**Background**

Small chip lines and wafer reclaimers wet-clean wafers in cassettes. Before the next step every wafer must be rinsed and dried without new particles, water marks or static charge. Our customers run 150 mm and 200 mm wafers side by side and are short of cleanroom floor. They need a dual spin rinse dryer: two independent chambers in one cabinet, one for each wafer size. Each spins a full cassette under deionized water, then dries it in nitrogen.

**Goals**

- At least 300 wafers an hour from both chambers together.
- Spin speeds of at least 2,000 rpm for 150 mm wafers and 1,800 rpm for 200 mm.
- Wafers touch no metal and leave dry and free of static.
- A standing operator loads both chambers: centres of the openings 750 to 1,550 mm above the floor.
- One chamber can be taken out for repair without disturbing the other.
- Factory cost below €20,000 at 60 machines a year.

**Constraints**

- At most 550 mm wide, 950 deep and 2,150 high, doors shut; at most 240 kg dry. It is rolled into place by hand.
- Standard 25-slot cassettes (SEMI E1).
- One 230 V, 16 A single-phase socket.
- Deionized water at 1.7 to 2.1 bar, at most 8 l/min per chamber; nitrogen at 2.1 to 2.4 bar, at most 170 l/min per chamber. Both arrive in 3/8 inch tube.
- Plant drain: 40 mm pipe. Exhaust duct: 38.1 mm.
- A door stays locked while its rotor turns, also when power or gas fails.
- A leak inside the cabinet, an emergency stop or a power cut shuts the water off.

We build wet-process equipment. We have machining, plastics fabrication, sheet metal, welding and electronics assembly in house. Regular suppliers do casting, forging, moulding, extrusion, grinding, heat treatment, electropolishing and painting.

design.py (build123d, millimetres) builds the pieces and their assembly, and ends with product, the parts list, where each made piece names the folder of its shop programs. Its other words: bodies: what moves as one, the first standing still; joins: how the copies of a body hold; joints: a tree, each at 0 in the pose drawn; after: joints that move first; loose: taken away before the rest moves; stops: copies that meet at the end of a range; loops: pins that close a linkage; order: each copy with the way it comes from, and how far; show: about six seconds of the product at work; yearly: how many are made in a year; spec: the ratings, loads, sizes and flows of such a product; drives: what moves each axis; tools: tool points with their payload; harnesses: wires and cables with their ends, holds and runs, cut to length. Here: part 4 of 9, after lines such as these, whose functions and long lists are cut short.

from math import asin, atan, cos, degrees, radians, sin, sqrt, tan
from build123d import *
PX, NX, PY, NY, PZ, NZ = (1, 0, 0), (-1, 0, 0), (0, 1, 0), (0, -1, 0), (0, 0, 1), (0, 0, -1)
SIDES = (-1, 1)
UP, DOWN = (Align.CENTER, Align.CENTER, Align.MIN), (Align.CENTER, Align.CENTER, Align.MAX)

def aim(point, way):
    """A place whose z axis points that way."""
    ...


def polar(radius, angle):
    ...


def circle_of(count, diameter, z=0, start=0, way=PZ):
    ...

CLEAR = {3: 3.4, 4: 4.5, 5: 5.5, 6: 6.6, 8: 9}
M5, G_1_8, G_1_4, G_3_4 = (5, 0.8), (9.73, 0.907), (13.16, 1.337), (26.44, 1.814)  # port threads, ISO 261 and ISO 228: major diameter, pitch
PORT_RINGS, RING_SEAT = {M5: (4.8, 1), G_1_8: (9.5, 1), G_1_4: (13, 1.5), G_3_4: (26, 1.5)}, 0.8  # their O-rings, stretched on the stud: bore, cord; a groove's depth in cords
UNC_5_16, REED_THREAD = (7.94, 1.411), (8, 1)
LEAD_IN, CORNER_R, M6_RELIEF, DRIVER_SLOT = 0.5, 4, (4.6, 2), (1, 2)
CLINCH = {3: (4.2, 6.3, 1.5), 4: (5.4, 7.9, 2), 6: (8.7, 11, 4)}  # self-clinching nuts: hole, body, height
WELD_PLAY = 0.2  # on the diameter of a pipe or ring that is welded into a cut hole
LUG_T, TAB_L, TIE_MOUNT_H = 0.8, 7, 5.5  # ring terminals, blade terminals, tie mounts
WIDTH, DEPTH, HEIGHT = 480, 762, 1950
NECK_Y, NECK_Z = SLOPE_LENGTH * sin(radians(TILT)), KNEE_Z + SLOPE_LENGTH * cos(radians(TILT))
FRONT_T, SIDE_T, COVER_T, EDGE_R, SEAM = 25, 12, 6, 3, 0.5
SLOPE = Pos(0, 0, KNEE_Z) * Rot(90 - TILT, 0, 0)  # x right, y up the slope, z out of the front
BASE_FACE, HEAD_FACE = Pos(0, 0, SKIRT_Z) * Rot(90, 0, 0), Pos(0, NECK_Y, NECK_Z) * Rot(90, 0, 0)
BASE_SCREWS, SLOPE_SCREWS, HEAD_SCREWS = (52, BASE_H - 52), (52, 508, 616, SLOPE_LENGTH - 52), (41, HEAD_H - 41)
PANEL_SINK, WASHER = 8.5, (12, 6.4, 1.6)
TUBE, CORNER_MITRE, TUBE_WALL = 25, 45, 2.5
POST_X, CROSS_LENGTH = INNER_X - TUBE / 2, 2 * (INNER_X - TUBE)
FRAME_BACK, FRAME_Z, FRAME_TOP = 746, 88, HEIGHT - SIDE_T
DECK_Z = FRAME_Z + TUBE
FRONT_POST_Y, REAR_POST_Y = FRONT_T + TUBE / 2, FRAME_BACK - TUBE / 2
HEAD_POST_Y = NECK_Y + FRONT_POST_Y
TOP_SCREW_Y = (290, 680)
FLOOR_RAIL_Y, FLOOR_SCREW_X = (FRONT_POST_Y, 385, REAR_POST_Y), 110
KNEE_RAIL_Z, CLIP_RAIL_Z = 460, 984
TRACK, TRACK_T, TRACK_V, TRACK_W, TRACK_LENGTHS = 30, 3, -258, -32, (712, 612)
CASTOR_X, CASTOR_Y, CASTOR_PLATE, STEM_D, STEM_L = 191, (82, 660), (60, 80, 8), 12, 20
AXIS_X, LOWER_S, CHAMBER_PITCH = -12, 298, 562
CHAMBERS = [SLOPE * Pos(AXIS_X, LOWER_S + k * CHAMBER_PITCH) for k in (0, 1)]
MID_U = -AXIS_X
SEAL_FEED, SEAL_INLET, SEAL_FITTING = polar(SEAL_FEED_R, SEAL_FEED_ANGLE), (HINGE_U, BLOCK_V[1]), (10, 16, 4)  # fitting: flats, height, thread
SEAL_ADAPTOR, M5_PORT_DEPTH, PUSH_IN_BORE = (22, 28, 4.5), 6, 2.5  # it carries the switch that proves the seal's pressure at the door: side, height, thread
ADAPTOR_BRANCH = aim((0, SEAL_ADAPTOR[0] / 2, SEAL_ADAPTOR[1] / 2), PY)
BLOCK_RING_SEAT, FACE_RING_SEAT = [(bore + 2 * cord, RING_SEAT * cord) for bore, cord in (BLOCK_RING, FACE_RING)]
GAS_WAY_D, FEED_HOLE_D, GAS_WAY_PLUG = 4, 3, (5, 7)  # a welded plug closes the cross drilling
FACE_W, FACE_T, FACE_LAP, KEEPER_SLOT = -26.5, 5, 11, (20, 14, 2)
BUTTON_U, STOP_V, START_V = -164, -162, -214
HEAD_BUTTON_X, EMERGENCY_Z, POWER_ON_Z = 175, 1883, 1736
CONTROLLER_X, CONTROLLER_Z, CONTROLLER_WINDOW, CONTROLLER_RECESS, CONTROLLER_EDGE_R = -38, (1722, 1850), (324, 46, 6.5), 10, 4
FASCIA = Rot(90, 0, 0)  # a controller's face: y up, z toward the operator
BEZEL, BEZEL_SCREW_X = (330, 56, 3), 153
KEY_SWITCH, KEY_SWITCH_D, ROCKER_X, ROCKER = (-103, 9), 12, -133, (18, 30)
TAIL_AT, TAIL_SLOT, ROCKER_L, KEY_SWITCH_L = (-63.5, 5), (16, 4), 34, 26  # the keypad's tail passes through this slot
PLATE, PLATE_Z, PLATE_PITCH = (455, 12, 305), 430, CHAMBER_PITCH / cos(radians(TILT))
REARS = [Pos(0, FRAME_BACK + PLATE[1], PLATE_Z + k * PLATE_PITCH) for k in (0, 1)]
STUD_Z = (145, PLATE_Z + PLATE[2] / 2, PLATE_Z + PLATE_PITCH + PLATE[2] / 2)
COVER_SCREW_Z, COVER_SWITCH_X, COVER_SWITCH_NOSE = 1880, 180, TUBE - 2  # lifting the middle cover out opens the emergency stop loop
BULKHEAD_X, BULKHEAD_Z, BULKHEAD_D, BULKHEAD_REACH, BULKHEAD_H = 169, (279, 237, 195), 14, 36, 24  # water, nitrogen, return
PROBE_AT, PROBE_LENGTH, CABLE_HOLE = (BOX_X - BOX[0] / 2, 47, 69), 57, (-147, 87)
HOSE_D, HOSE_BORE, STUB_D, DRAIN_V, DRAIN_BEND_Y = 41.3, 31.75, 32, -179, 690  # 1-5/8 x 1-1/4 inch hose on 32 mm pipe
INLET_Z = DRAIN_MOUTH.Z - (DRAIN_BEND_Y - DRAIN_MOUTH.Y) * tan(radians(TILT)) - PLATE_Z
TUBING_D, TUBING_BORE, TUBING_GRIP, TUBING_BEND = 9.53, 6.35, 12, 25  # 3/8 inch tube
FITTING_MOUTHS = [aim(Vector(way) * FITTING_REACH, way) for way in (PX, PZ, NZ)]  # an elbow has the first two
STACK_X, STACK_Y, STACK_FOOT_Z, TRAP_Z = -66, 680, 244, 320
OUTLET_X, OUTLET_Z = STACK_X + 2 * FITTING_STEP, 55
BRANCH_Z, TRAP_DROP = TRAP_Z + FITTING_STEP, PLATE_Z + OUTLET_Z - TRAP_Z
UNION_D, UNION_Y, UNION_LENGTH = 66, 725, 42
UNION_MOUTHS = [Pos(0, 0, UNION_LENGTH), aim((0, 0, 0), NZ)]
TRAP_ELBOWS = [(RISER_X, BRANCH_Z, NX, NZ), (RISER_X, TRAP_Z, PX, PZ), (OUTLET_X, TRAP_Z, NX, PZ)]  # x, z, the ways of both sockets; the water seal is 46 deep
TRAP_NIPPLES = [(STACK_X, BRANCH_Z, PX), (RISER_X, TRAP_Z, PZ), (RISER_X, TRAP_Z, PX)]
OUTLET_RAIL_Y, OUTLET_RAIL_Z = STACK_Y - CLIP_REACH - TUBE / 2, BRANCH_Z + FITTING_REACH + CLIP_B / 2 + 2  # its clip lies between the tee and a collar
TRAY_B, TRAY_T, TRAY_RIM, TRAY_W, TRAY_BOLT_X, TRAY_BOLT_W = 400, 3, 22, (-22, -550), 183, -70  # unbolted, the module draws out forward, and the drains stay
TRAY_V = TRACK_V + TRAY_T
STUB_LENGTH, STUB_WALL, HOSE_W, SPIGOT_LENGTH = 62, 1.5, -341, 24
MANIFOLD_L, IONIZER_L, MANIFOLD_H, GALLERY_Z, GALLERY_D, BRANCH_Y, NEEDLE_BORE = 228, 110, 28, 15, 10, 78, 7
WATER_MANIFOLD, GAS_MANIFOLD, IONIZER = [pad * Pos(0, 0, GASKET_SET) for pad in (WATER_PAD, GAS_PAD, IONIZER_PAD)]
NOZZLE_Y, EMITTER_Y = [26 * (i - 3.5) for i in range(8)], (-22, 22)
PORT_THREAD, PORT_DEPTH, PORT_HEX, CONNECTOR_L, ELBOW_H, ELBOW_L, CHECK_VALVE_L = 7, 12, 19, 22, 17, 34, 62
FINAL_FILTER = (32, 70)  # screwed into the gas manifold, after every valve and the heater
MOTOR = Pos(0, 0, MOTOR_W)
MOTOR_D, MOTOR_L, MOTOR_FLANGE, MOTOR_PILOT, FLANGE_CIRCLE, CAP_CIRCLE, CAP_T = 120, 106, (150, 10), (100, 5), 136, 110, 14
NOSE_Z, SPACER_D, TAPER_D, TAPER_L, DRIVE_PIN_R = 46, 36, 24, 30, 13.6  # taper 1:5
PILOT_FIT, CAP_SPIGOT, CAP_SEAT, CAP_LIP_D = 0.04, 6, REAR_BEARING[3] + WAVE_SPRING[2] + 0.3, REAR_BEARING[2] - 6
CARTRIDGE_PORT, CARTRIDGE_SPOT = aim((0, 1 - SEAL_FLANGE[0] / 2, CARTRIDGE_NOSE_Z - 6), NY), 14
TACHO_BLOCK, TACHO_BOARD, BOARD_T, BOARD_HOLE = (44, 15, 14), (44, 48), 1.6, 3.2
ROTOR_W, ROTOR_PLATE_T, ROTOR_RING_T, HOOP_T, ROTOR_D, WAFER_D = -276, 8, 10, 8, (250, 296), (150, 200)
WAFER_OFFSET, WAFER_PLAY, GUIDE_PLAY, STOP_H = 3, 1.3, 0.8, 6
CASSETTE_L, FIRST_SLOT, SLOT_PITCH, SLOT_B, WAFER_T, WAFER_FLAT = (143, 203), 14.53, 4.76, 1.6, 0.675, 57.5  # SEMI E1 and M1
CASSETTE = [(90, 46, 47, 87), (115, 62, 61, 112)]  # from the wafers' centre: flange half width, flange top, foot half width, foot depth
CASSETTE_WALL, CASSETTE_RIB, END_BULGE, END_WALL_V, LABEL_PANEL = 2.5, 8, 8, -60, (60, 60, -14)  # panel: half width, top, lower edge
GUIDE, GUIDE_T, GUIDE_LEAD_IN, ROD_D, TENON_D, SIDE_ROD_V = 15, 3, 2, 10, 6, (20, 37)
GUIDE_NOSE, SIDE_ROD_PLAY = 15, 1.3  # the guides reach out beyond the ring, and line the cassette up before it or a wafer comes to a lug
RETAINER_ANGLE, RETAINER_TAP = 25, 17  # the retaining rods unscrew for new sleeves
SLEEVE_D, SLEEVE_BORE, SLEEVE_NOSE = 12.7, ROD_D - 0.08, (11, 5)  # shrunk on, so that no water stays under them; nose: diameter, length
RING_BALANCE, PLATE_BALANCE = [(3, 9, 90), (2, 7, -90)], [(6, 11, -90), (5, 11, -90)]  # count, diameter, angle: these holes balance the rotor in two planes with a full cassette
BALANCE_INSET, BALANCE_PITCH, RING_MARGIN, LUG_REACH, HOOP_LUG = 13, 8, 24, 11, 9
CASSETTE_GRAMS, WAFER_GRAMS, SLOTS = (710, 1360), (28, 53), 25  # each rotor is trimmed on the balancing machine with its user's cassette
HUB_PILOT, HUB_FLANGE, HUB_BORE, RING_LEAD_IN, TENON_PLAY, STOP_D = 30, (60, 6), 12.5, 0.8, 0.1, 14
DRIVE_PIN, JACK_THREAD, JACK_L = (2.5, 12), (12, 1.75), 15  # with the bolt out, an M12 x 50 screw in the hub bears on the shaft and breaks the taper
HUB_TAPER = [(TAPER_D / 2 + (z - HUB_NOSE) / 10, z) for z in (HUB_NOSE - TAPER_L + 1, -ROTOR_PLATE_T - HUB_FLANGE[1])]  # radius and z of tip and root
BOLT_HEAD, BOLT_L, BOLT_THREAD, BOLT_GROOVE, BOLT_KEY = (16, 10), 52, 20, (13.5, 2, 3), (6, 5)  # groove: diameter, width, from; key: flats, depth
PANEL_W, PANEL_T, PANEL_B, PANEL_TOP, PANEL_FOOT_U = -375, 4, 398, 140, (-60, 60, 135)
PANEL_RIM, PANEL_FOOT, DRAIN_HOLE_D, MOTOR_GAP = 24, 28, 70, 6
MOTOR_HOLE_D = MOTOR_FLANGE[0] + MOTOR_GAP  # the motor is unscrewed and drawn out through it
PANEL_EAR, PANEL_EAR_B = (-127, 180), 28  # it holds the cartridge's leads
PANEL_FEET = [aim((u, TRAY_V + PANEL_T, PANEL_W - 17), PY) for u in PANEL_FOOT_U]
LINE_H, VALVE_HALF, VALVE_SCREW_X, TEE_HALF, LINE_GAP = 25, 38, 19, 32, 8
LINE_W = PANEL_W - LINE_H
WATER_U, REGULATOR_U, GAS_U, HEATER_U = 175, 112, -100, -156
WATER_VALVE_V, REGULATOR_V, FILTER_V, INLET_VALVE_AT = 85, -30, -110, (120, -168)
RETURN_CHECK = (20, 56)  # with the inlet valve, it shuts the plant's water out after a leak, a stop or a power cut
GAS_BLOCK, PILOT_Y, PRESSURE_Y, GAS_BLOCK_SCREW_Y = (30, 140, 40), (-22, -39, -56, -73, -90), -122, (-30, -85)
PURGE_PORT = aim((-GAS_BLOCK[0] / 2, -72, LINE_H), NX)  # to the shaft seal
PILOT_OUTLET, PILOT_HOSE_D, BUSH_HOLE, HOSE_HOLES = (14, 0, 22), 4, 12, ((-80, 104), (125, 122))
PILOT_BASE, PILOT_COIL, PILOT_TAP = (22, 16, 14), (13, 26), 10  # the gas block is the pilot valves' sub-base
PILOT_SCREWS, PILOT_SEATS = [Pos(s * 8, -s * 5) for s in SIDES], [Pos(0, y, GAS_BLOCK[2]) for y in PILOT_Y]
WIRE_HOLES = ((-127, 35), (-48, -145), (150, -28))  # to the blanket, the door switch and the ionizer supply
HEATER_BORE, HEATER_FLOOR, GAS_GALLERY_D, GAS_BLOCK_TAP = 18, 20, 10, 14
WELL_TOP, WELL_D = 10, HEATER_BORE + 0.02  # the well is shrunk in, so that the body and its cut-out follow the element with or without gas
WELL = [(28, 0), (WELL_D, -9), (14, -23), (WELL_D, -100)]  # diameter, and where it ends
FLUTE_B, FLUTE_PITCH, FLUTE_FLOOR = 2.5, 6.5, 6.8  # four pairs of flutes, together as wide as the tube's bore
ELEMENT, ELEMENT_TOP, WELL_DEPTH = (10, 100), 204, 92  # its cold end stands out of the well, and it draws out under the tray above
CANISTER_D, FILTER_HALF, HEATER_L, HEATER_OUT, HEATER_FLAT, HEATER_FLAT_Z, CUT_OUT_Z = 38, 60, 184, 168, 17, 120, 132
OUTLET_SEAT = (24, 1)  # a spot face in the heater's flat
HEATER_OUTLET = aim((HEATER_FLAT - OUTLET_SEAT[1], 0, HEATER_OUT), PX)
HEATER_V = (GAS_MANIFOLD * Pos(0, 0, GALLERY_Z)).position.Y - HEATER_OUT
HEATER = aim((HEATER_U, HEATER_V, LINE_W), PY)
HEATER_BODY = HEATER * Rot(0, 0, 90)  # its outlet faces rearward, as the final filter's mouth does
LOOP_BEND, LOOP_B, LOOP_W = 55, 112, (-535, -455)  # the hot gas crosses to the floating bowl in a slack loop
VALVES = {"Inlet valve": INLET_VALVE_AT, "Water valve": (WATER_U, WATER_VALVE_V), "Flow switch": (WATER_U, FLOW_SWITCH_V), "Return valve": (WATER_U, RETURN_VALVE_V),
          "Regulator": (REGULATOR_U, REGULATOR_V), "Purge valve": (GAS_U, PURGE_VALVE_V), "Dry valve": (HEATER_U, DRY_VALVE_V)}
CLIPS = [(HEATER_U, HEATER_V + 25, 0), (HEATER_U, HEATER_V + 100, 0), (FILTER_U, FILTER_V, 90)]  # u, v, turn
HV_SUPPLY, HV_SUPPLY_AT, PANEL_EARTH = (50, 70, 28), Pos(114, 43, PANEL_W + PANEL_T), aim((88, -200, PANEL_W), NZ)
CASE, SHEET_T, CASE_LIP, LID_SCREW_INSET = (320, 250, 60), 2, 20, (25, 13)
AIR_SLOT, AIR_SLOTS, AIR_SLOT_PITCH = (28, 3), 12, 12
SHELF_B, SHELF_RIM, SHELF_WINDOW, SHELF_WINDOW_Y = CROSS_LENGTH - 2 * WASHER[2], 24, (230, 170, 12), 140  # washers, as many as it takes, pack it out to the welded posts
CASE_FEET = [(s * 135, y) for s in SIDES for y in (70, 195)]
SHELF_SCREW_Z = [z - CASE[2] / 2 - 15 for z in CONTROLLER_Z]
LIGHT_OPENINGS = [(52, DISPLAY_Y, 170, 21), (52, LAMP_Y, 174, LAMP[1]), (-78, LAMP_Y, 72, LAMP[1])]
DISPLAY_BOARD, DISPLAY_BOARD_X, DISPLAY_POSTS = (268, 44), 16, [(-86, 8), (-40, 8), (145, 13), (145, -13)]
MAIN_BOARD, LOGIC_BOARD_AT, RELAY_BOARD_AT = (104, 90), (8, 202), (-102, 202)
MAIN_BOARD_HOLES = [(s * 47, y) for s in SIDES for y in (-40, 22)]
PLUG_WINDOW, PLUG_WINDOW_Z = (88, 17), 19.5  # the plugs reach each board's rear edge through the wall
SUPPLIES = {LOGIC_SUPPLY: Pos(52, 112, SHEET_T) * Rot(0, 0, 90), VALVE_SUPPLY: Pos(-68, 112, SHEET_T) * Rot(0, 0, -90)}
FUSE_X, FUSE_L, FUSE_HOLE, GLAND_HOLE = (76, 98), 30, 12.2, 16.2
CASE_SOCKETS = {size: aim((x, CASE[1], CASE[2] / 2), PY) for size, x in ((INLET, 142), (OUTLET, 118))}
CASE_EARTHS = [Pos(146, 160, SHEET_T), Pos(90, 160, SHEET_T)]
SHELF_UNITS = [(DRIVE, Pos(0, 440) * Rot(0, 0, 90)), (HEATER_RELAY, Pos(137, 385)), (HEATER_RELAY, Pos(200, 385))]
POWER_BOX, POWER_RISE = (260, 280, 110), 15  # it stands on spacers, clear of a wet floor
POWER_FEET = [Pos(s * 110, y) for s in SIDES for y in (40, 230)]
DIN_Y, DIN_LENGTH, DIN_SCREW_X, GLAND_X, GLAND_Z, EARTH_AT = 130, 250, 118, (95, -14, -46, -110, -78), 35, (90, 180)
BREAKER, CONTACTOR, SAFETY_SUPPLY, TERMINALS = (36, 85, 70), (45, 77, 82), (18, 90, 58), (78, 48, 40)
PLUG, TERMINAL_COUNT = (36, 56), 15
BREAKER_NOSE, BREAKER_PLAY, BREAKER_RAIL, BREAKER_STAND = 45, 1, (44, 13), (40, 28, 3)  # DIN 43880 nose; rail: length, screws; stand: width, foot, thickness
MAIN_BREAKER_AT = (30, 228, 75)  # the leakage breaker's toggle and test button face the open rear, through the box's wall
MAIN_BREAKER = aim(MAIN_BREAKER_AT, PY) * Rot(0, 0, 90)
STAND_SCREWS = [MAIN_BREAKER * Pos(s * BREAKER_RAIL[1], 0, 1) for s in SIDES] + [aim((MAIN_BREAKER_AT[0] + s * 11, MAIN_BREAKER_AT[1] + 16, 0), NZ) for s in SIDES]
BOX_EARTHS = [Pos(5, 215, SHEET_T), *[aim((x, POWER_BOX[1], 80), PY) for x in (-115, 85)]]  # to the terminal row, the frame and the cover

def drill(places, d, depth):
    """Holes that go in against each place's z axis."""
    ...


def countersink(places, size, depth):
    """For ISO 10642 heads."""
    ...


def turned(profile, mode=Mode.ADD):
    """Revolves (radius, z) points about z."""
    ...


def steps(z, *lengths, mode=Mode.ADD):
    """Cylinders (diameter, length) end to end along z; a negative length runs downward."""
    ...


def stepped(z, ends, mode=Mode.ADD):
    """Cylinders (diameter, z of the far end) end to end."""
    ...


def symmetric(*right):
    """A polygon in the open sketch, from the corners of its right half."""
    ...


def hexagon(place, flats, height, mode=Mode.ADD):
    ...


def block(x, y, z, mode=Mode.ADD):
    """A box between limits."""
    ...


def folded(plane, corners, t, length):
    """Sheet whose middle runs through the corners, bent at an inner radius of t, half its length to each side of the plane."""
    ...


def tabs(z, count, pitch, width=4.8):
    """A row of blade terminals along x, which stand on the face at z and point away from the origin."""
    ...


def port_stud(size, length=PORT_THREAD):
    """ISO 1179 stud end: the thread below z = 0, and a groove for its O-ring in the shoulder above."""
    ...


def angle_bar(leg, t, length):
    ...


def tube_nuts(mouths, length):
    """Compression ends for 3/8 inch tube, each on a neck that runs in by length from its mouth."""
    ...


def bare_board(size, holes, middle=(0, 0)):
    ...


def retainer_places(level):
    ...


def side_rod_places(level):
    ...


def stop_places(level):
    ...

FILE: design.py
def guide_corners(level):
    """The outer corners of the right-hand guides: round the cassette's flange, and round its foot."""
    flange, top, foot, depth = CASSETTE[level]
    return (flange + GUIDE_PLAY + GUIDE_T, top - WAFER_OFFSET + GUIDE_PLAY + GUIDE_T), (foot + GUIDE_PLAY + GUIDE_T, -depth - WAFER_OFFSET - GUIDE_T)


def guide_places(level):
    (a, top), (b, bottom) = guide_corners(level)
    return [Pos(u, v) * Rot(0, 0, 90 * i) for i, (u, v) in enumerate([(-b, bottom), (b, bottom), (a, top), (-a, top)])]


def balance_holes(level, z, count, d, middle):
    drill([(*polar(ROTOR_D[level] / 2 - BALANCE_INSET, middle + BALANCE_PITCH * (i - (count - 1) / 2)), z) for i in range(count)], d, ROTOR_RING_T)


def retainer_screws(level):
    """Behind the plate, then before the ring."""
    return [aim((*p, z), way) for z, way in ((-ROTOR_PLATE_T, NZ), (CASSETTE_L[level] + ROTOR_RING_T, PZ)) for p in retainer_places(level)]

def make_rotor_plate(level):
    with BuildPart() as part:
        steps(0, (ROTOR_D[level], -ROTOR_PLATE_T))
        drill([(0, 0, 0)], HUB_PILOT, ROTOR_PLATE_T)
        drill([(*p, 0) for p in side_rod_places(level) + stop_places(level)], TENON_D, ROTOR_PLATE_T)
        countersink(retainer_screws(level)[:2], 5, ROTOR_PLATE_T)
        balance_holes(level, 0, *PLATE_BALANCE[level])
    return part.part


def ring_outline(level, lug_b):
    """With a corner for each guide, and a lug so wide for each rod."""
    with BuildSketch() as outline:
        Circle(ROTOR_D[level] / 2)
        Circle(WAFER_D[level] / 2 + RING_MARGIN, mode=Mode.SUBTRACT)
        for u, v in guide_corners(level):
            with Locations((0, v / 2)):
                Rectangle(2 * u, abs(v), mode=Mode.SUBTRACT)
        for s, (u, v) in zip(SIDES, side_rod_places(level)):
            SlotCenterPoint((u + s * LUG_REACH, v), (u, v), lug_b)
        for p in retainer_places(level):
            SlotCenterPoint(Vector(p) + Vector(p).normalized() * LUG_REACH, p, lug_b)
    return outline.sketch


def make_rotor_hoop(level):
    """Half way along the rotor, it holds the guides and side rods in against the spin, and cradles the retaining rods."""
    with BuildPart() as part:
        extrude(ring_outline(level, HOOP_LUG), HOOP_T / 2, both=True)
        drill([(*p, HOOP_T / 2) for p in side_rod_places(level)], ROD_D + WELD_PLAY, HOOP_T)
        drill([(*p, HOOP_T / 2) for p in retainer_places(level)], SLEEVE_D + TENON_PLAY, HOOP_T)
    return part.part


def make_rotor_ring(level):
    with BuildPart() as part:
        extrude(ring_outline(level, ROD_D), ROTOR_RING_T)
        drill([(*p, ROTOR_RING_T) for p in side_rod_places(level)], TENON_D, ROTOR_RING_T)
        drill([(*p, ROTOR_RING_T) for p in retainer_places(level)], CLEAR[5], ROTOR_RING_T)
        balance_holes(level, ROTOR_RING_T, *RING_BALANCE[level])
    return part.part


def make_guide(level):
    """Its mouth is chamfered for the cassette."""
    length = CASSETTE_L[level] + ROTOR_RING_T + GUIDE_NOSE
    with BuildPart() as part:
        angle_bar(GUIDE, GUIDE_T, length)
        for grow in (0, GUIDE_LEAD_IN):
            with BuildSketch(Plane.XY.offset(length - GUIDE_LEAD_IN + grow)), Locations((GUIDE_T + GUIDE, GUIDE_T + GUIDE)):
                RectangleRounded(2 * (GUIDE + grow), 2 * (GUIDE + grow), grow + 0.1)
        loft(ruled=True, mode=Mode.SUBTRACT)
    return part.part


def make_rotor_rod(level):
    with BuildPart() as part:
        steps(-ROTOR_PLATE_T, (TENON_D - TENON_PLAY, ROTOR_PLATE_T), (ROD_D, CASSETTE_L[level]), (TENON_D - TENON_PLAY, ROTOR_RING_T))
    return part.part


def make_retaining_rod(level):
    with BuildPart() as part:
        steps(0, (ROD_D, CASSETTE_L[level]))
        chamfer(part.edges().filter_by(GeomType.CIRCLE), LEAD_IN)
        drill([aim((0, 0, 0), NZ), Pos(0, 0, CASSETTE_L[level])], 5, RETAINER_TAP)
    return part.part


def make_rod_sleeve(level):
    """Its tapered nose leads the wafers' edges in."""
    length, (tip, nose) = CASSETTE_L[level], SLEEVE_NOSE
    with BuildPart() as part:
        turned([(SLEEVE_BORE / 2, 0), (SLEEVE_D / 2, 0), (SLEEVE_D / 2, length - nose), (tip / 2, length), (SLEEVE_BORE / 2, length)])
    return part.part


def make_rotor_hub():
    (_, tip), (_, root) = HUB_TAPER
    with BuildPart() as part:
        steps(0, (HUB_PILOT - PILOT_FIT, -ROTOR_PLATE_T), (HUB_FLANGE[0], -HUB_FLANGE[1]))
        turned([(0, root), (0, tip), *HUB_TAPER])
        steps(0, (BOLT_HEAD[0], -BOLT_HEAD[1]), (JACK_THREAD[0], -JACK_L), (HUB_BORE, tip), mode=Mode.SUBTRACT)
        chamfer(part.edges().group_by(Axis.Z)[-1].sort_by(SortBy.RADIUS)[0], RING_LEAD_IN)
        drill([aim((0, DRIVE_PIN_R, root), NZ)], DRIVE_PIN[0], HUB_FLANGE[1] + 1)
    return part.part


def make_rotor_bolt():
    d, (root, width, start), (flats, depth) = BOLT_HEAD[0] - 0.1, BOLT_GROOVE, BOLT_KEY
    with BuildPart() as part:
        steps(-BOLT_L, (UNC_5_16[0], BOLT_L), (d, start), (root, width), (d, BOLT_HEAD[1] - start - width))
        chamfer([part.edges().sort_by(Axis.Z)[i] for i in (0, -1)], RING_LEAD_IN)
        hexagon(Pos(0, 0, BOLT_HEAD[1]), flats + 0.05, -depth, Mode.SUBTRACT)
        drill([(0, 0, BOLT_HEAD[1])], flats, depth + 1.5)
    return part.part


def make_cassette_stop():
    with BuildPart() as part:
        steps(-ROTOR_PLATE_T, (TENON_D - TENON_PLAY, ROTOR_PLATE_T), (STOP_D, STOP_H))
        chamfer([part.edges().sort_by(Axis.Z)[i] for i in (0, -1)], LEAD_IN)
    return part.part


def make_cassette():
    """For 150 mm wafers; the origin is on their axis, in the crossbar end."""
    (flange, top, foot, depth), r, length = CASSETTE[0], WAFER_D[0] / 2, CASSETTE_L[0]
    (half, high, low), wall_z, side = LABEL_PANEL, length - END_BULGE, r + 1 + CASSETTE_WALL

    def trough(radius, mode=Mode.ADD):
        Circle(radius, mode=mode)
        Rectangle(2 * radius, r, align=(Align.CENTER, Align.MIN), mode=mode)

    with BuildPart() as part:
        with BuildSketch():  # walls, flanges and feet
            trough(side)
            with Locations((0, top)):
                Rectangle(2 * flange, 4, align=(Align.CENTER, Align.MAX))
                Rectangle(2 * flange, r, align=(Align.CENTER, Align.MIN), mode=Mode.SUBTRACT)
            Rectangle(2 * foot, depth, align=(Align.CENTER, Align.MAX))
        extrude(amount=length)
        with BuildSketch(*[Plane.XY.offset(z) for z in (CASSETTE_WALL, wall_z / 2, wall_z)]):  # ribs
            symmetric((foot, 14 - depth), (r + CASSETTE_RIB, -0.45 * r), (r + CASSETTE_RIB, top))
        extrude(amount=-CASSETTE_WALL)
        with BuildSketch():
            trough(r - 4)
            Rectangle(2 * (foot - 4), 2 * depth)
        extrude(amount=length, mode=Mode.SUBTRACT)
        block((-side, side), (14 - depth, top - 4), (wall_z, length), Mode.SUBTRACT)
        block((5 - r, r - 5), (-32, -20), (0, 6))
        with BuildSketch(*[Plane.XY.offset(FIRST_SLOT + i * SLOT_PITCH) for i in range(SLOTS)]), Locations((0, r / 2 + 1.2)):
            SlotCenterToCenter(r, 2 * r + 2, rotation=90)
        extrude(amount=SLOT_B / 2, both=True, mode=Mode.SUBTRACT)
        with BuildSketch(Plane.XY.offset(length)):  # the end wall, which swells to a panel for the label
            symmetric((foot, END_WALL_V), (r, -30), (r, top), (half, high))
        extrude(amount=-END_BULGE - CASSETTE_WALL)
        with BuildSketch(Plane.YZ):
            Polygon((END_WALL_V, wall_z), (low, length), (END_WALL_V, length), align=None)
        extrude(amount=r, both=True, mode=Mode.SUBTRACT)
        with BuildSketch(Plane.XZ):
            for s in SIDES:
                Polygon(*[(s * r, wall_z), (s * r, length), (s * half, length)][::s], align=None)
        extrude(amount=high, both=True, mode=Mode.SUBTRACT)
        block((CASSETTE_WALL - half, half - CASSETTE_WALL), (low, high), (wall_z - CASSETTE_WALL, length - CASSETTE_WALL), Mode.SUBTRACT)
    return part.part


def make_wafer():
    r = WAFER_D[0] / 2
    with BuildPart() as part:
        steps(0, (2 * r, WAFER_T))
        block((-r, r), (sqrt(r ** 2 - (WAFER_FLAT / 2) ** 2), r), (0, WAFER_T), Mode.SUBTRACT)
    return part.part


# ======== Valve panel and what it carries: z = 0 is the panel's rear face, and the flow runs along y ========

def on_panel(u, v, turn=0):
    return Pos(u, v, PANEL_W) * Rot(0, 180, turn)


def make_valve_panel():
    t = PANEL_T
    left, right = (MID_U + s * (PANEL_B - t) / 2 for s in SIDES)
    low = TRAY_V + TRAY_RIM + t
    with BuildPart() as part:
        folded(Plane.XZ.offset(-(low + PANEL_TOP) / 2), [(left, PANEL_RIM), (left, t / 2), (right, t / 2), (right, PANEL_RIM)], t, PANEL_TOP - low)
        folded(Plane.YZ.offset(MID_U), [(low, t / 2), (TRAY_V + t / 2, t / 2), (TRAY_V + t / 2, -PANEL_FOOT)], t, PANEL_B - 6 * t)
        with BuildSketch():
            SlotCenterPoint((PANEL_EAR[0], PANEL_TOP), PANEL_EAR, PANEL_EAR_B)
        extrude(amount=t)
        with BuildSketch():
            SlotCenterPoint((0, PANEL_TOP), (0, 0), MOTOR_D + 2 * MOTOR_GAP)
        extrude(amount=t, mode=Mode.SUBTRACT)
        drill([(0, 0, t)], MOTOR_HOLE_D, t)
        drill([(0, DRAIN_V, t)], DRAIN_HOLE_D, t)
        drill([(*p, t) for p in HOSE_HOLES + WIRE_HOLES], BUSH_HOLE, t)
        drill([Pos(0, 0, -PANEL_W) * place for place in (PANEL_EARTH, *[HV_SUPPLY_AT * ear for ear in unit_ears(HV_SUPPLY, 0)])], 4, t)
        drill([Pos(0, 0, -PANEL_W) * place for place in PANEL_FEET], CLEAR[6], t)
        drill([(u + s * VALVE_SCREW_X, v, t) for u, v in VALVES.values() for s in SIDES], 4, t)
        drill([(u, v, t) for u, v, _ in CLIPS], CLEAR[6], t)
        drill([(GAS_U, y, t) for y in GAS_BLOCK_SCREW_Y], CLEAR[5], t)
    return part.part


def make_valve(*head):
    """An in-line unit on a foot plate; head: the diameters and heights of its actuator, coil or knob."""
    with BuildPart() as part:
        Box(2 * VALVE_SCREW_X + 10, 30, 4, align=UP)
        Box(28, 40, LINE_H + 14, align=UP)
        steps(LINE_H + 14, *head)
        tube_nuts([aim((0, s * VALVE_HALF, LINE_H), (0, s, 0)) for s in SIDES], VALVE_HALF)
        drill([(s * VALVE_SCREW_X, 0, 4) for s in SIDES], CLEAR[4], 4)
    return part.part


def make_solenoid_valve():
    with BuildPart() as part:
        add(make_valve((12, 3), (8, 26)))
        with BuildSketch(Plane.XY.offset(LINE_H + 17)):
            RectangleRounded(28, 28, 6)
        extrude(amount=21)
        hexagon(Pos(0, 0, LINE_H + 38), 13, 4)
    return part.part


def make_regulator():
    """With a fluted knob, and a gauge on its side port."""
    gauge = Pos(34, -19, LINE_H - 6)
    with BuildPart() as part:
        add(make_valve((30, 22), (14, 8), (28, 14)))
        drill(circle_of(8, 30, LINE_H + 58), 5, 14)
        with Locations(gauge):
            Cylinder(13, 20, align=UP)
        with Locations(gauge * aim((0, 4, 6), NX)):
            Cylinder(4, 22, align=UP)
        drill([gauge * Pos(0, 0, 20)], 22, 1.5)
        with Locations(gauge * Pos(0, 0, 18.5) * Rot(0, 0, 45)):
            Box(10, 1, 0.8, align=(Align.MAX, Align.CENTER, Align.MIN))
    return part.part


def make_water_tee():
    with BuildPart() as part:
        Box(18, 18, 18)
        tube_nuts([aim(Vector(way) * TEE_HALF, way) for way in (PY, NY, PZ)], TEE_HALF - 3)
        Box(8, 8, 8, mode=Mode.SUBTRACT)
    return part.part


def make_return_check():
    d, length = RETURN_CHECK
    with BuildPart() as part:
        Cylinder(d / 2, length - 30)
        tube_nuts([aim((0, 0, s * length / 2), (0, 0, s)) for s in SIDES], length / 2)
    return part.part


def make_filter():
    with BuildPart() as part:
        Cylinder(CANISTER_D / 2, 2 * FILTER_HALF - 38)
        fillet(part.edges().filter_by(GeomType.CIRCLE), 6)
        tube_nuts([aim((0, 0, s * FILTER_HALF), (0, 0, s)) for s in SIDES], FILTER_HALF)
    return part.part


def make_canister_clip():
    with BuildPart() as part:
        steps(-PANEL_T - 8, (6, PANEL_T + 8), (13, 8))
        with Locations(aim((0, 0, LINE_H), PY)):
            Cylinder(CANISTER_D / 2 + 2.5, 14)
            Cylinder(CANISTER_D / 2, 14, mode=Mode.SUBTRACT)
    return part.part


def gas_block_ports():
    """To the purge valve, to the dry valve, from the filter; G1/4."""
    return [aim((0, 0, LINE_H), PY), aim((0, -GAS_BLOCK[1], LINE_H), NY), aim((-GAS_BLOCK[0] / 2, FILTER_V, LINE_H), NX)]


def make_gas_block():
    b, length, high = GAS_BLOCK
    with BuildPart() as part:
        block((-b / 2, b / 2), (-length, 0), (0, high))
        drill(gas_block_ports()[:1], GAS_GALLERY_D, length)
        drill(gas_block_ports(), G_1_4[0], PORT_DEPTH + 1)
        drill([(0, PRESSURE_Y, high)], G_1_8[0], high - LINE_H - 2)
        drill([PURGE_PORT], M5[0], b / 2 - 2)
        drill(PILOT_SEATS, GAS_WAY_D, high - LINE_H - 2)
        drill([seat * screw for seat in PILOT_SEATS for screw in PILOT_SCREWS], 3, PILOT_TAP)
        drill([aim((0, y, 0), NZ) for y in GAS_BLOCK_SCREW_Y], 5, GAS_BLOCK_TAP)
    return part.part


def make_pilot_valve():
    """Solenoid valve for a sub-base, sealed on its face, with a push-in elbow for 4 mm hose."""
    high, under = PILOT_BASE[2], aim((0, 0, 0), NZ)
    with BuildPart() as part:
        Box(*PILOT_BASE, align=UP)
        steps(high, PILOT_COIL)
        with Locations(PILOT_OUTLET):
            Cylinder(4.5, 20, align=DOWN)
        drill([screw * Pos(0, 0, high) for screw in PILOT_SCREWS], CLEAR[3], high)
        drill([under], *FACE_RING_SEAT)
        drill([under], FEED_HOLE_D, high / 2)
    return part.part


def make_pressure_switch():
    with BuildPart() as part:
        hexagon(Pos(), 14, 9)
        steps(9, (20, 19))
        port_stud(G_1_8)
        tabs(28, 2, 8)
    return part.part


def make_heater_body():
    """Gas enters at z = 0, sweeps the well and leaves toward +x; ports G1/4."""
    with BuildPart() as part:
        steps(0, (CANISTER_D, HEATER_L))
        stepped(0, [(G_1_4[0], HEATER_FLOOR), (HEATER_BORE, HEATER_L)], Mode.SUBTRACT)
        block((HEATER_FLAT, CANISTER_D), (-CANISTER_D, CANISTER_D), (HEATER_FLAT_Z, HEATER_L), Mode.SUBTRACT)
        drill([HEATER_OUTLET * Pos(0, 0, OUTLET_SEAT[1])], *OUTLET_SEAT)
        drill([HEATER_OUTLET], G_1_4[0], PORT_DEPTH)
        drill([aim((HEATER_FLAT, 0, CUT_OUT_Z), PX)], 4, 6)
    return part.part


def make_heater_well():
    """The gas rises in its flutes and gathers round its neck; a set screw holds the cartridge's cold end."""
    (head, _), _, (_, neck), (_, tip) = WELL
    with BuildPart() as part:
        stepped(WELL_TOP, WELL)
        chamfer(part.edges().sort_by(Axis.Z)[0], LEAD_IN)
        with BuildSketch(*[Plane(Rot(0, 0, 90 * i) * aim((FLUTE_FLOOR, 0, (neck + tip) / 2), PX)) for i in range(4)]), GridLocations(FLUTE_PITCH, 0, 2, 1):
            Rectangle(FLUTE_B, neck - tip)
        extrude(amount=WELL_D / 2, mode=Mode.SUBTRACT)
        drill([(0, 0, WELL_TOP)], ELEMENT[0] + 0.05, WELL_DEPTH)
        drill([aim((0, head / 2, WELL_TOP / 2), PY)], 4, head / 2)
    return part.part


# ======== Electrics ========

def case_tray(size):
    """Floor, front and rear of a sheet case, with lips for its cover; the origin is in the middle of its lower front edge."""
    b, length, high = size
    m = SHEET_T / 2
    folded(Plane.YZ, [(CASE_LIP, high - m), (m, high - m), (m, m), (length - m, m), (length - m, high - m), (length - CASE_LIP, high - m)], SHEET_T, b)
    drill(cover_screws(size), CLINCH[3][0], 2 * SHEET_T)


def cover_screws(size):
    side, end = LID_SCREW_INSET
    return [Pos(s * (size[0] / 2 - side), y, size[2] + SHEET_T) for s in SIDES for y in (end, size[1] - end)]


def make_case_cover(size, *studs):
    b, length, high = size
    half, top = (b + SHEET_T) / 2 + 2, high + SHEET_T / 2
    with BuildPart() as part:
        folded(Plane.XZ.offset(-length / 2), [(-half, 1), (-half, top), (half, top), (half, 1)], SHEET_T, length)
        drill(cover_screws(size), CLEAR[3], SHEET_T)
        for stud in studs:
            drill([stud], 4, SHEET_T)
        with BuildSketch(Plane.YZ), Locations((length / 2, high / 2)), GridLocations(AIR_SLOT_PITCH, 0, AIR_SLOTS, 1):
            SlotOverall(*AIR_SLOT, rotation=90)
        extrude(amount=b, both=True, mode=Mode.SUBTRACT)
    return part.part


def case_rear(x):
    return aim((x, CASE[1], CASE[2] / 2), PY)


def board_posts():
    """Standoffs in the controller's tray, each from the sheet's outer face."""
    return ([aim((x, 0, CASE[2] / 2 + z), PY) for x, z in DISPLAY_POSTS]
            + [Pos(x + a, y + b) for x, y in (LOGIC_BOARD_AT, RELAY_BOARD_AT) for a, b in MAIN_BOARD_HOLES])


def case_nuts():
    """For the bezel's screws and the shelf's, on the inside of the controller's tray."""
    return [aim((s * BEZEL_SCREW_X, SHEET_T, CASE[2] / 2), PY) for s in SIDES] + [Pos(*p, SHEET_T) for p in CASE_FEET]


def supply_studs():
    return [place * ear for size, place in SUPPLIES.items() for ear in unit_ears(size, 0)]


def socket_holes(sockets):
    for (b, high, _), place in sockets.items():
        with Locations(place):
            Box(b, high, SHEET_T, align=DOWN, mode=Mode.SUBTRACT)


def make_controller_tray():
    front = Pos(0, 0, CASE[2] / 2) * FASCIA
    with BuildPart() as part:
        case_tray(CASE)
        with BuildSketch(Plane(front)):
            for x, y, b, high in [*LIGHT_OPENINGS, (ROCKER_X, 0, ROCKER[0] + 4, ROCKER[1] + 4)]:
                with Locations((x, y)):
                    RectangleRounded(b, high, 2)
            with Locations(TAIL_AT):
                SlotOverall(*TAIL_SLOT)
        extrude(amount=-SHEET_T, mode=Mode.SUBTRACT)
        with BuildSketch(*[Plane(aim((x, CASE[1], PLUG_WINDOW_Z), PY)) for x, _ in (LOGIC_BOARD_AT, RELAY_BOARD_AT)]):
            RectangleRounded(*PLUG_WINDOW, 2)
        extrude(amount=-SHEET_T, mode=Mode.SUBTRACT)
        socket_holes(CASE_SOCKETS)
        drill([front * Pos(*KEY_SWITCH)], KEY_SWITCH_D + 0.5, SHEET_T)
        drill([post * Pos(0, 0, SHEET_T) for post in board_posts()], CLINCH[3][0], SHEET_T)
        drill(case_nuts(), CLINCH[4][0], SHEET_T)
        drill(CASE_EARTHS + supply_studs(), 4, SHEET_T)
        drill([case_rear(x) for x in FUSE_X], FUSE_HOLE, SHEET_T)
    return part.part


def make_shelf():
    """Its top is z = 0; x and y are those of the controller's tray."""
    origin = NECK_Y + CONTROLLER_RECESS + BEZEL[2]
    front, back = NECK_Y + FRONT_T + 2 - origin, FRAME_BACK - 2 - origin
    left, right = (s * (SHELF_B - SHEET_T) / 2 - CONTROLLER_X for s in SIDES)
    drop = SHELF_SCREW_Z[0] - CONTROLLER_Z[0] + CASE[2] / 2
    with BuildPart() as part:
        folded(Plane.XZ.offset(-(front + back) / 2), [(left, -SHELF_RIM), (left, -SHEET_T / 2), (right, -SHEET_T / 2), (right, -SHELF_RIM)], SHEET_T, back - front)
        drill([aim((right + SHEET_T, y - origin, drop), PX) for y in (HEAD_POST_Y, REAR_POST_Y)], CLEAR[6], WIDTH)
        drill([(*p, 0) for p in CASE_FEET], CLEAR[4], SHEET_T)
        drill([place * ear for size, place in SHELF_UNITS for ear in unit_ears(size, 0)], CLINCH[4][0], SHEET_T)
        with BuildSketch(), Locations((0, SHELF_WINDOW_Y)):
            RectangleRounded(*SHELF_WINDOW)
        extrude(amount=-SHEET_T, mode=Mode.SUBTRACT)
    return part.part


def unit_ears(size, z=4):
    return [Pos(s * (size[0] / 2 + 6), 0, z) for s in SIDES]


def unit_terminals(size, side):
    return aim((0, side * size[1] / 2, 0.35 * size[2]), (0, side, 0))


def make_unit(size, fins=0):
    """A supply, drive or relay on a base with two ears, its input terminals toward -y and its output toward +y."""
    b, length, high = size
    with BuildPart() as part:
        Box(b + 22, length, 4, align=UP)
        Box(*size, align=UP)
        for s in SIDES:
            block((-b / 2, b / 2), (s * length / 2, s * (length / 2 - 10)), (0.6 * high, high), Mode.SUBTRACT)
        drill([(a * 5, s * (length / 2 - 5), 0.6 * high) for a in SIDES for s in SIDES], 5, 2)
        if fins:
            with Locations((0, 0, high)), GridLocations(b / (fins + 1), 0, fins, 1):
                Box(6, length, 16, align=DOWN, mode=Mode.SUBTRACT)
        drill(unit_ears(size), CLEAR[4], 4)
    return part.part


def make_fuse_holder():
    """With an M12 neck; z = 0 is the outside of the wall."""
    with BuildPart() as part:
        steps(-FUSE_L, (11, FUSE_L - 10), (12, 10), (16, 3), (12, 9))
        tabs(-FUSE_L, 2, 7)
    return part.part


def make_snap_socket(size):
    """A housing that snaps into 2 mm sheet; z = 0 is the outside of the sheet."""
    b, high, depth = size
    with BuildPart() as part:
        Box(b + 4, high + 4, 2, align=UP)
        Box(*size, align=DOWN)
        with BuildSketch(Plane.YZ):
            Polygon((high / 2 + 0.6, -SHEET_T), (-high / 2 - 0.6, -SHEET_T), (-high / 2, -8), (high / 2, -8), align=None)
        extrude(amount=3, both=True)
        with Locations((0, 0, 2)):
            Box(b - 2, high - 2, depth - 4, align=DOWN, mode=Mode.SUBTRACT)
    return part.part


def make_snap_bush():
    with BuildPart() as part:
        turned([(4.5, 1.5), (7.5, 1.5), (7.5, 0), (6, 0), (6, -PANEL_T), (6.3, -PANEL_T), (5.7, -8), (4.5, -8)])
    return part.part


def make_hose_grommet():
    """Drawn closed on its hose."""
    with BuildPart() as part:
        steps(2.5, (BUSH_HOLE + 3, -2.5), (BUSH_HOLE, -PANEL_T), (BUSH_HOLE + 3, -2.5))
        fillet([part.edges().sort_by(Axis.Z)[i] for i in (0, -1)], 2)
        Hole(PILOT_HOSE_D / 2)
    return part.part


def make_main_board(headers):
    """The logic board or the relay board, with the holes for its headers' pegs."""
    pegs = {x + s * (0.75 * pins - 3.65) * (pins > 6) for pins, x in headers.items() for s in SIDES}
    with BuildPart() as part:
        bare_board(MAIN_BOARD, MAIN_BOARD_HOLES)
        drill([(x, MAIN_BOARD[1] / 2 - 4.6, BOARD_T) for x in sorted(pegs)], 3, BOARD_T)
    return part.part


def make_display_board():
    with BuildPart() as part:
        bare_board(DISPLAY_BOARD, DISPLAY_POSTS, (DISPLAY_BOARD_X, 0))
        with BuildSketch():
            with Locations(KEY_SWITCH):
                Circle(9)
            with Locations(TAIL_AT):
                SlotOverall(*TAIL_SLOT)
        extrude(amount=BOARD_T, mode=Mode.SUBTRACT)
    return part.part


def make_power_tray():
    with BuildPart() as part:
        case_tray(POWER_BOX)
        drill([place * Pos(0, 0, SHEET_T) for place in POWER_FEET], CLEAR[4], SHEET_T)
        drill([(s * DIN_SCREW_X, DIN_Y, SHEET_T) for s in SIDES], CLINCH[4][0], SHEET_T)
        drill([(*EARTH_AT, SHEET_T)], 6, SHEET_T)
        drill(BOX_EARTHS, 4, SHEET_T)
        drill([aim((x, POWER_BOX[1], GLAND_Z), PY) for x in GLAND_X], GLAND_HOLE, SHEET_T)
        drill(STAND_SCREWS[2:], CLEAR[4], SHEET_T)
        with Locations(MAIN_BREAKER):
            Box(BREAKER[0] + BREAKER_PLAY, BREAKER_NOSE + BREAKER_PLAY, BREAKER[2], align=UP, mode=Mode.SUBTRACT)
    return part.part


def make_breaker_stand():
    """In the power box's coordinates."""
    (b, foot, t), (x, y, z) = BREAKER_STAND, MAIN_BREAKER_AT
    with BuildPart() as part:
        folded(Plane.YZ.offset(x), [(y - t / 2, z + BREAKER_RAIL[0] / 2), (y - t / 2, SHEET_T + t / 2), (y + foot, SHEET_T + t / 2)], t, b)
        drill(STAND_SCREWS, 4, SHEET_T + t)
    return part.part


def make_din_rail(length, screw_x):
    """EN 60715 top hat, 35 x 7.5."""
    with BuildPart() as part:
        with BuildSketch(Plane.YZ):
            right = [(13.5, 0), (13.5, 6.5), (17.5, 6.5), (17.5, 7.5), (12.5, 7.5), (12.5, 1)]
            Polygon(*right, *[(-y, z) for y, z in reversed(right)], align=None)
        extrude(amount=length / 2, both=True)
        drill([(s * screw_x, 0, 1) for s in SIDES], CLEAR[4], 1)
    return part.part


def make_din_unit(size, poles, toggle=False):
    """A unit that clips on the rail, with a row of terminal screws on each shoulder."""
    b, length, high = size
    nose = BREAKER_NOSE if toggle else length - 28
    with BuildPart() as part:
        block((-b / 2, b / 2), (-length / 2, length / 2), (3.5, 0.7 * high))
        block((-b / 2, b / 2), (-nose / 2, nose / 2), (3.5, high))
        block((-b / 2, b / 2), (-17.5, 17.5), (6.5, 7.5), Mode.SUBTRACT)
        block((-b / 2, b / 2), (-16, 16), (0, 7.5), Mode.SUBTRACT)
        drill([(b * ((i + 0.5) / poles - 0.5), s * (length / 2 - 7), 0.7 * high) for i in range(poles) for s in SIDES], 4.4, 4)
        with Locations((0, 0, high)), GridLocations(b / poles, 0, poles - 1, 1):
            Box(0.6, length, 1, align=DOWN, mode=Mode.SUBTRACT)
        if toggle:
            with Locations(Pos(0, 0, high - 4) * Rot(-30, 0, 0)):
                Box(b - 6, 5, 16, align=UP)
    return part.part


def make_leakage_breaker():
    """With its test button."""
    with BuildPart() as part:
        add(make_din_unit(BREAKER, 2, toggle=True))
        with Locations((BREAKER[0] / 4, -18, BREAKER[2])):
            Box(9, 6, 2, align=UP)
    return part.part


def make_tie_mount():
    with BuildPart() as part:
        Box(19, 19, 1.5, align=UP)
        Box(9, 10, TIE_MOUNT_H, align=UP)
        block((-5, 5), (-2.5, 2.5), (1.5, 3.8), Mode.SUBTRACT)
    return part.part


def make_gland(cable_d):
    """Drawn tightened on its cable."""
    with BuildPart() as part:
        steps(-8, (16, 8), (15.2, 5.5), (21.2, 19.5))
        fillet(part.edges().sort_by(Axis.Z)[-1], 3)
        hexagon(Pos(), 19, 3.5)
        Hole(cable_d / 2)
    return part.part


def make_mains_plug():
    """CEE 7/7; the cord enters at z = 0."""
    d, length = PLUG
    with BuildPart() as part:
        turned([(0, 0), (7, 0), (9, 18), (d / 2, length - 22), (d / 2, length), (0, length)])
        with Locations(*[(s * 9.5, 0, length) for s in SIDES]):
            Cylinder(2.4, 19, align=UP)
    return part.part


# ======== Places of repeated copies, and the ways of the tubes ========

def both(places, piece, frames=CHAMBERS):
    """The piece at each place in the lower frame, then in the upper."""
    return [frame * place * piece for frame in frames for place in (places if isinstance(places, list) else [places])]


def leaving(mouth, free):
    """A tube's end in its fitting, and its first corner."""
    return [(mouth * Pos(0, 0, z)).position for z in (-TUBING_GRIP, free)]


def valve_mouth(name, side):
    u, v = VALVES[name]
    return aim((u, v + side * VALVE_HALF, LINE_W), (0, side, 0))


def bulkhead_mouth(line):
    return aim((BULKHEAD_X, -BULKHEAD_REACH, BULKHEAD_Z[line]), NY)


def from_plate(level, mouth):
    return leaving(CHAMBERS[level].inverse() * REARS[level] * mouth, 22)


def up_into(valve):
    end, corner = leaving(valve_mouth(valve, -1), 28)
    return [corner - Vector(0, 0, 55), corner, end]


def water_feed(level):
    return from_plate(level, bulkhead_mouth(0)) + up_into("Inlet valve")


def gas_feed(level):
    end, corner = leaving(valve_mouth("Regulator", 1), 30)
    start, turn = from_plate(level, bulkhead_mouth(1))
    return [start, turn, (REGULATOR_U, turn.Y + 25, turn.Z + 40), corner - Vector(0, 0, 60), corner, end]


def water_return(level):
    return from_plate(level, bulkhead_mouth(2) * Pos(0, 0, LINE_GAP + RETURN_CHECK[1])) + up_into("Return valve")

def drain_way(level):
    rear = CHAMBERS[level].inverse() * REARS[level]
    return [Vector(0, DRAIN_V, HOSE_W)] + [(rear * Pos(AXIS_X, y, INLET_Z)).position for y in (DRAIN_BEND_Y - FRAME_BACK - PLATE[1], -PLATE[1] - 3)]


def elbow_at(x, z, first, second):
    return Location(Plane((x, 0, z), first, second))


FRONT_FACES = ((BASE_FACE, BASE_SCREWS), (SLOPE, SLOPE_SCREWS), (HEAD_FACE, HEAD_SCREWS))
PANEL_SCREWS = [face * Pos(s * POST_X, y, -PANEL_SINK) for face, ys in FRONT_FACES for y in ys for s in SIDES]
RIVET_NUTS = [  # the tube, and the place on its wall
    *[(f"{post} post-{i}", face * Pos(s * POST_X, y, -FRONT_T)) for i, s in enumerate(SIDES, 1) for post, (face, ys) in zip(("Base", "Slope", "Head"), FRONT_FACES) for y in ys],
    *[(f"Rear post-{i}", aim((s * POST_X, FRAME_BACK, z), PY)) for i, s in enumerate(SIDES, 1) for z in (*STUD_Z, COVER_SCREW_Z)],
    *[(f"{post} post-{i}", aim((s * CROSS_LENGTH / 2, y, z), (-s, 0, 0))) for i, s in enumerate(SIDES, 1) for post, y in (("Head", HEAD_POST_Y), ("Rear", REAR_POST_Y)) for z in SHELF_SCREW_Z],
    *[(f"Top rail-{i}", Pos(s * POST_X, y, FRAME_TOP)) for i, s in enumerate(SIDES, 1) for y in TOP_SCREW_Y],
    *[(rail, Pos(s * FLOOR_SCREW_X, y, DECK_Z)) for rail, y in zip(("Floor rail-1", "Floor rail-2", "Foot rail-1"), FLOOR_RAIL_Y) for s in SIDES],
    *[(f"{level} {hand} track-1", frame * aim((MID_U + s * TRAY_BOLT_X, TRACK_V, TRAY_BOLT_W), PY)) for level, frame in zip(("Lower", "Upper"), CHAMBERS) for hand, s in zip(("left", "right"), SIDES)]]
COVER_SWITCH, COVER_MAGNET = aim((COVER_SWITCH_X, FRAME_BACK - TUBE, CLIP_RAIL_Z), NY), aim((COVER_SWITCH_X, FRAME_BACK, CLIP_RAIL_Z), PY)
TRAPS = [Pos(0, STACK_Y, k * PLATE_PITCH) for k in (0, 1)]
ELBOWS = [trap * elbow_at(*elbow) for trap in TRAPS for elbow in TRAP_ELBOWS] + [TRAPS[0] * elbow_at(STACK_X, STACK_FOOT_Z, PY, PZ)]
NIPPLES = [trap * aim((x, 0, z), way) for trap in TRAPS for x, z, way in TRAP_NIPPLES] + [aim((STACK_X, STACK_Y, STACK_FOOT_Z), PY)]
RING_ELBOWS = [trap * elbow_at(OUTLET_X, TRAP_Z + TRAP_DROP, PY, NZ) for trap in TRAPS] + [TRAPS[1] * elbow_at(STACK_X, BRANCH_Z, NZ, PX)]
STACK_CLIPS = [Pos(STACK_X, STACK_Y, OUTLET_RAIL_Z) * Rot(0, 0, 180), Pos(OUTLET_X, STACK_Y, CLIP_RAIL_Z)]
DRAIN_TEE, DRAIN_UNION = Pos(STACK_X, STACK_Y, BRANCH_Z), aim((STACK_X, UNION_Y, STACK_FOOT_Z), PY)
DRAIN_SOCKETS = {f"Ring elbow-{i}": elbow * FITTING_MOUTHS[0] for i, elbow in enumerate(RING_ELBOWS, 1)} | {"Drain union-1": DRAIN_UNION * UNION_MOUTHS[0]}
CASTORS = [Pos(s * CASTOR_X, y) * Rot(0, 0, 180) for y in CASTOR_Y for s in SIDES]
CROSS_RAILS = [(FRONT_POST_Y, KNEE_RAIL_Z), (HEAD_POST_Y, FRAME_TOP - TUBE / 2), (REAR_POST_Y, FRAME_TOP - TUBE / 2)]
STOP_BUTTON, START_BUTTON = Pos(BUTTON_U, STOP_V), Pos(BUTTON_U, START_V)
EMERGENCY, POWER_ON = [HEAD_FACE * Pos(HEAD_BUTTON_X, z - NECK_Z) for z in (EMERGENCY_Z, POWER_ON_Z)]
BUTTONS = [frame * place for frame in CHAMBERS for place in (STOP_BUTTON, START_BUTTON)] + [POWER_ON, EMERGENCY]
MANIFOLDS = [WATER_MANIFOLD, GAS_MANIFOLD]
WATER_BRANCH, GAS_BRANCH = [manifold * Pos(0, BRANCH_Y, MANIFOLD_H) for manifold in MANIFOLDS]
GAS_BLOCK_AT, SEAL_PORT = on_panel(GAS_U, 0), aim((*SEAL_INLET, FACE_W - FACE_T), NZ)
PILOTS = [GAS_BLOCK_AT * seat for seat in PILOT_SEATS]
WATER_INLET, GAS_INLET = [manifold * aim((0, MANIFOLD_L / 2, GALLERY_Z), PY) for manifold in MANIFOLDS]
PORTS = dict(zip(("water", "ionizer", "purge", "dry", "filter", "heater in", "heater out"), [
    WATER_INLET, IONIZER * aim((0, IONIZER_L / 2, GALLERY_Z), PY), *[GAS_BLOCK_AT * port for port in gas_block_ports()], HEATER * aim((0, 0, 0), NZ), HEATER_BODY * HEATER_OUTLET]))
FITTINGS = {G_1_4: {"Connector": list(PORTS.values()), "Port plug": [manifold * aim((0, -MANIFOLD_L / 2, GALLERY_Z), NY) for manifold in MANIFOLDS],  # each seals on an O-ring
                    "Final filter": [GAS_INLET], "Check valve": [WATER_BRANCH], "Port elbow": [GAS_BRANCH], "Emitter": [IONIZER * Pos(0, y, MANIFOLD_H) for y in EMITTER_Y]},
            G_1_8: {"Pressure switch": [GAS_BLOCK_AT * Pos(0, PRESSURE_Y, GAS_BLOCK[2])], "Seal adaptor": [SEAL_PORT], "Seal switch": [SEAL_PORT * Pos(0, 0, SEAL_ADAPTOR[1])]},
            M5: {"Seal fitting": [SEAL_PORT * ADAPTOR_BRANCH], "Purge restrictor": [GAS_BLOCK_AT * PURGE_PORT], "Cartridge fitting": [MOTOR * CARTRIDGE_PORT]},
            G_3_4: {"Resistivity probe": [aim(PROBE_AT, NX)]}}
RING_PLACES = {size: [port * Pos(0, 0, RING_SEAT * PORT_RINGS[size][1] / 2) for ports in kinds.values() for port in ports] for size, kinds in FITTINGS.items()}
MOUTHS = {name: port * Pos(0, 0, CONNECTOR_L) for name, port in PORTS.items()} | {"gas": GAS_INLET * Pos(0, 0, FINAL_FILTER[1])}
LINKS = [valve_mouth("Water valve", -1), valve_mouth("Flow switch", -1), valve_mouth("Return valve", 1), MOUTHS["purge"], MOUTHS["filter"], MOUTHS["heater in"]]
LINK_PLACES = [place for frame, rear in zip(CHAMBERS, REARS) for place in (*[frame * link for link in LINKS], rear * bulkhead_mouth(2))]
RINSE_WAY = leaving(valve_mouth("Water valve", 1), HEATER_V + HEATER_OUT - WATER_VALVE_V - VALVE_HALF) + leaving(MOUTHS["water"], MOUTHS["water"].position.Z - LINE_W)[::-1]
CHECK_MOUTH, ELBOW_MOUTH = WATER_BRANCH * aim((0, CHECK_VALVE_L, ELBOW_H), PY), GAS_BRANCH * aim((0, ELBOW_L, ELBOW_H), PY)
PURGE_WAY = leaving(valve_mouth("Purge valve", 1), 24) + leaving(CHECK_MOUTH, CHECK_MOUTH.position.Z - LINE_W)[::-1]
FINAL_U, FINAL_V, _ = MOUTHS["gas"].position
HOT_GAS_LOOP = [(HEATER_U, LOOP_W[0]), *[(HEATER_U + LOOP_B, w) for w in LOOP_W], (FINAL_U, LOOP_W[1] + HEATER_U + LOOP_B - FINAL_U)]
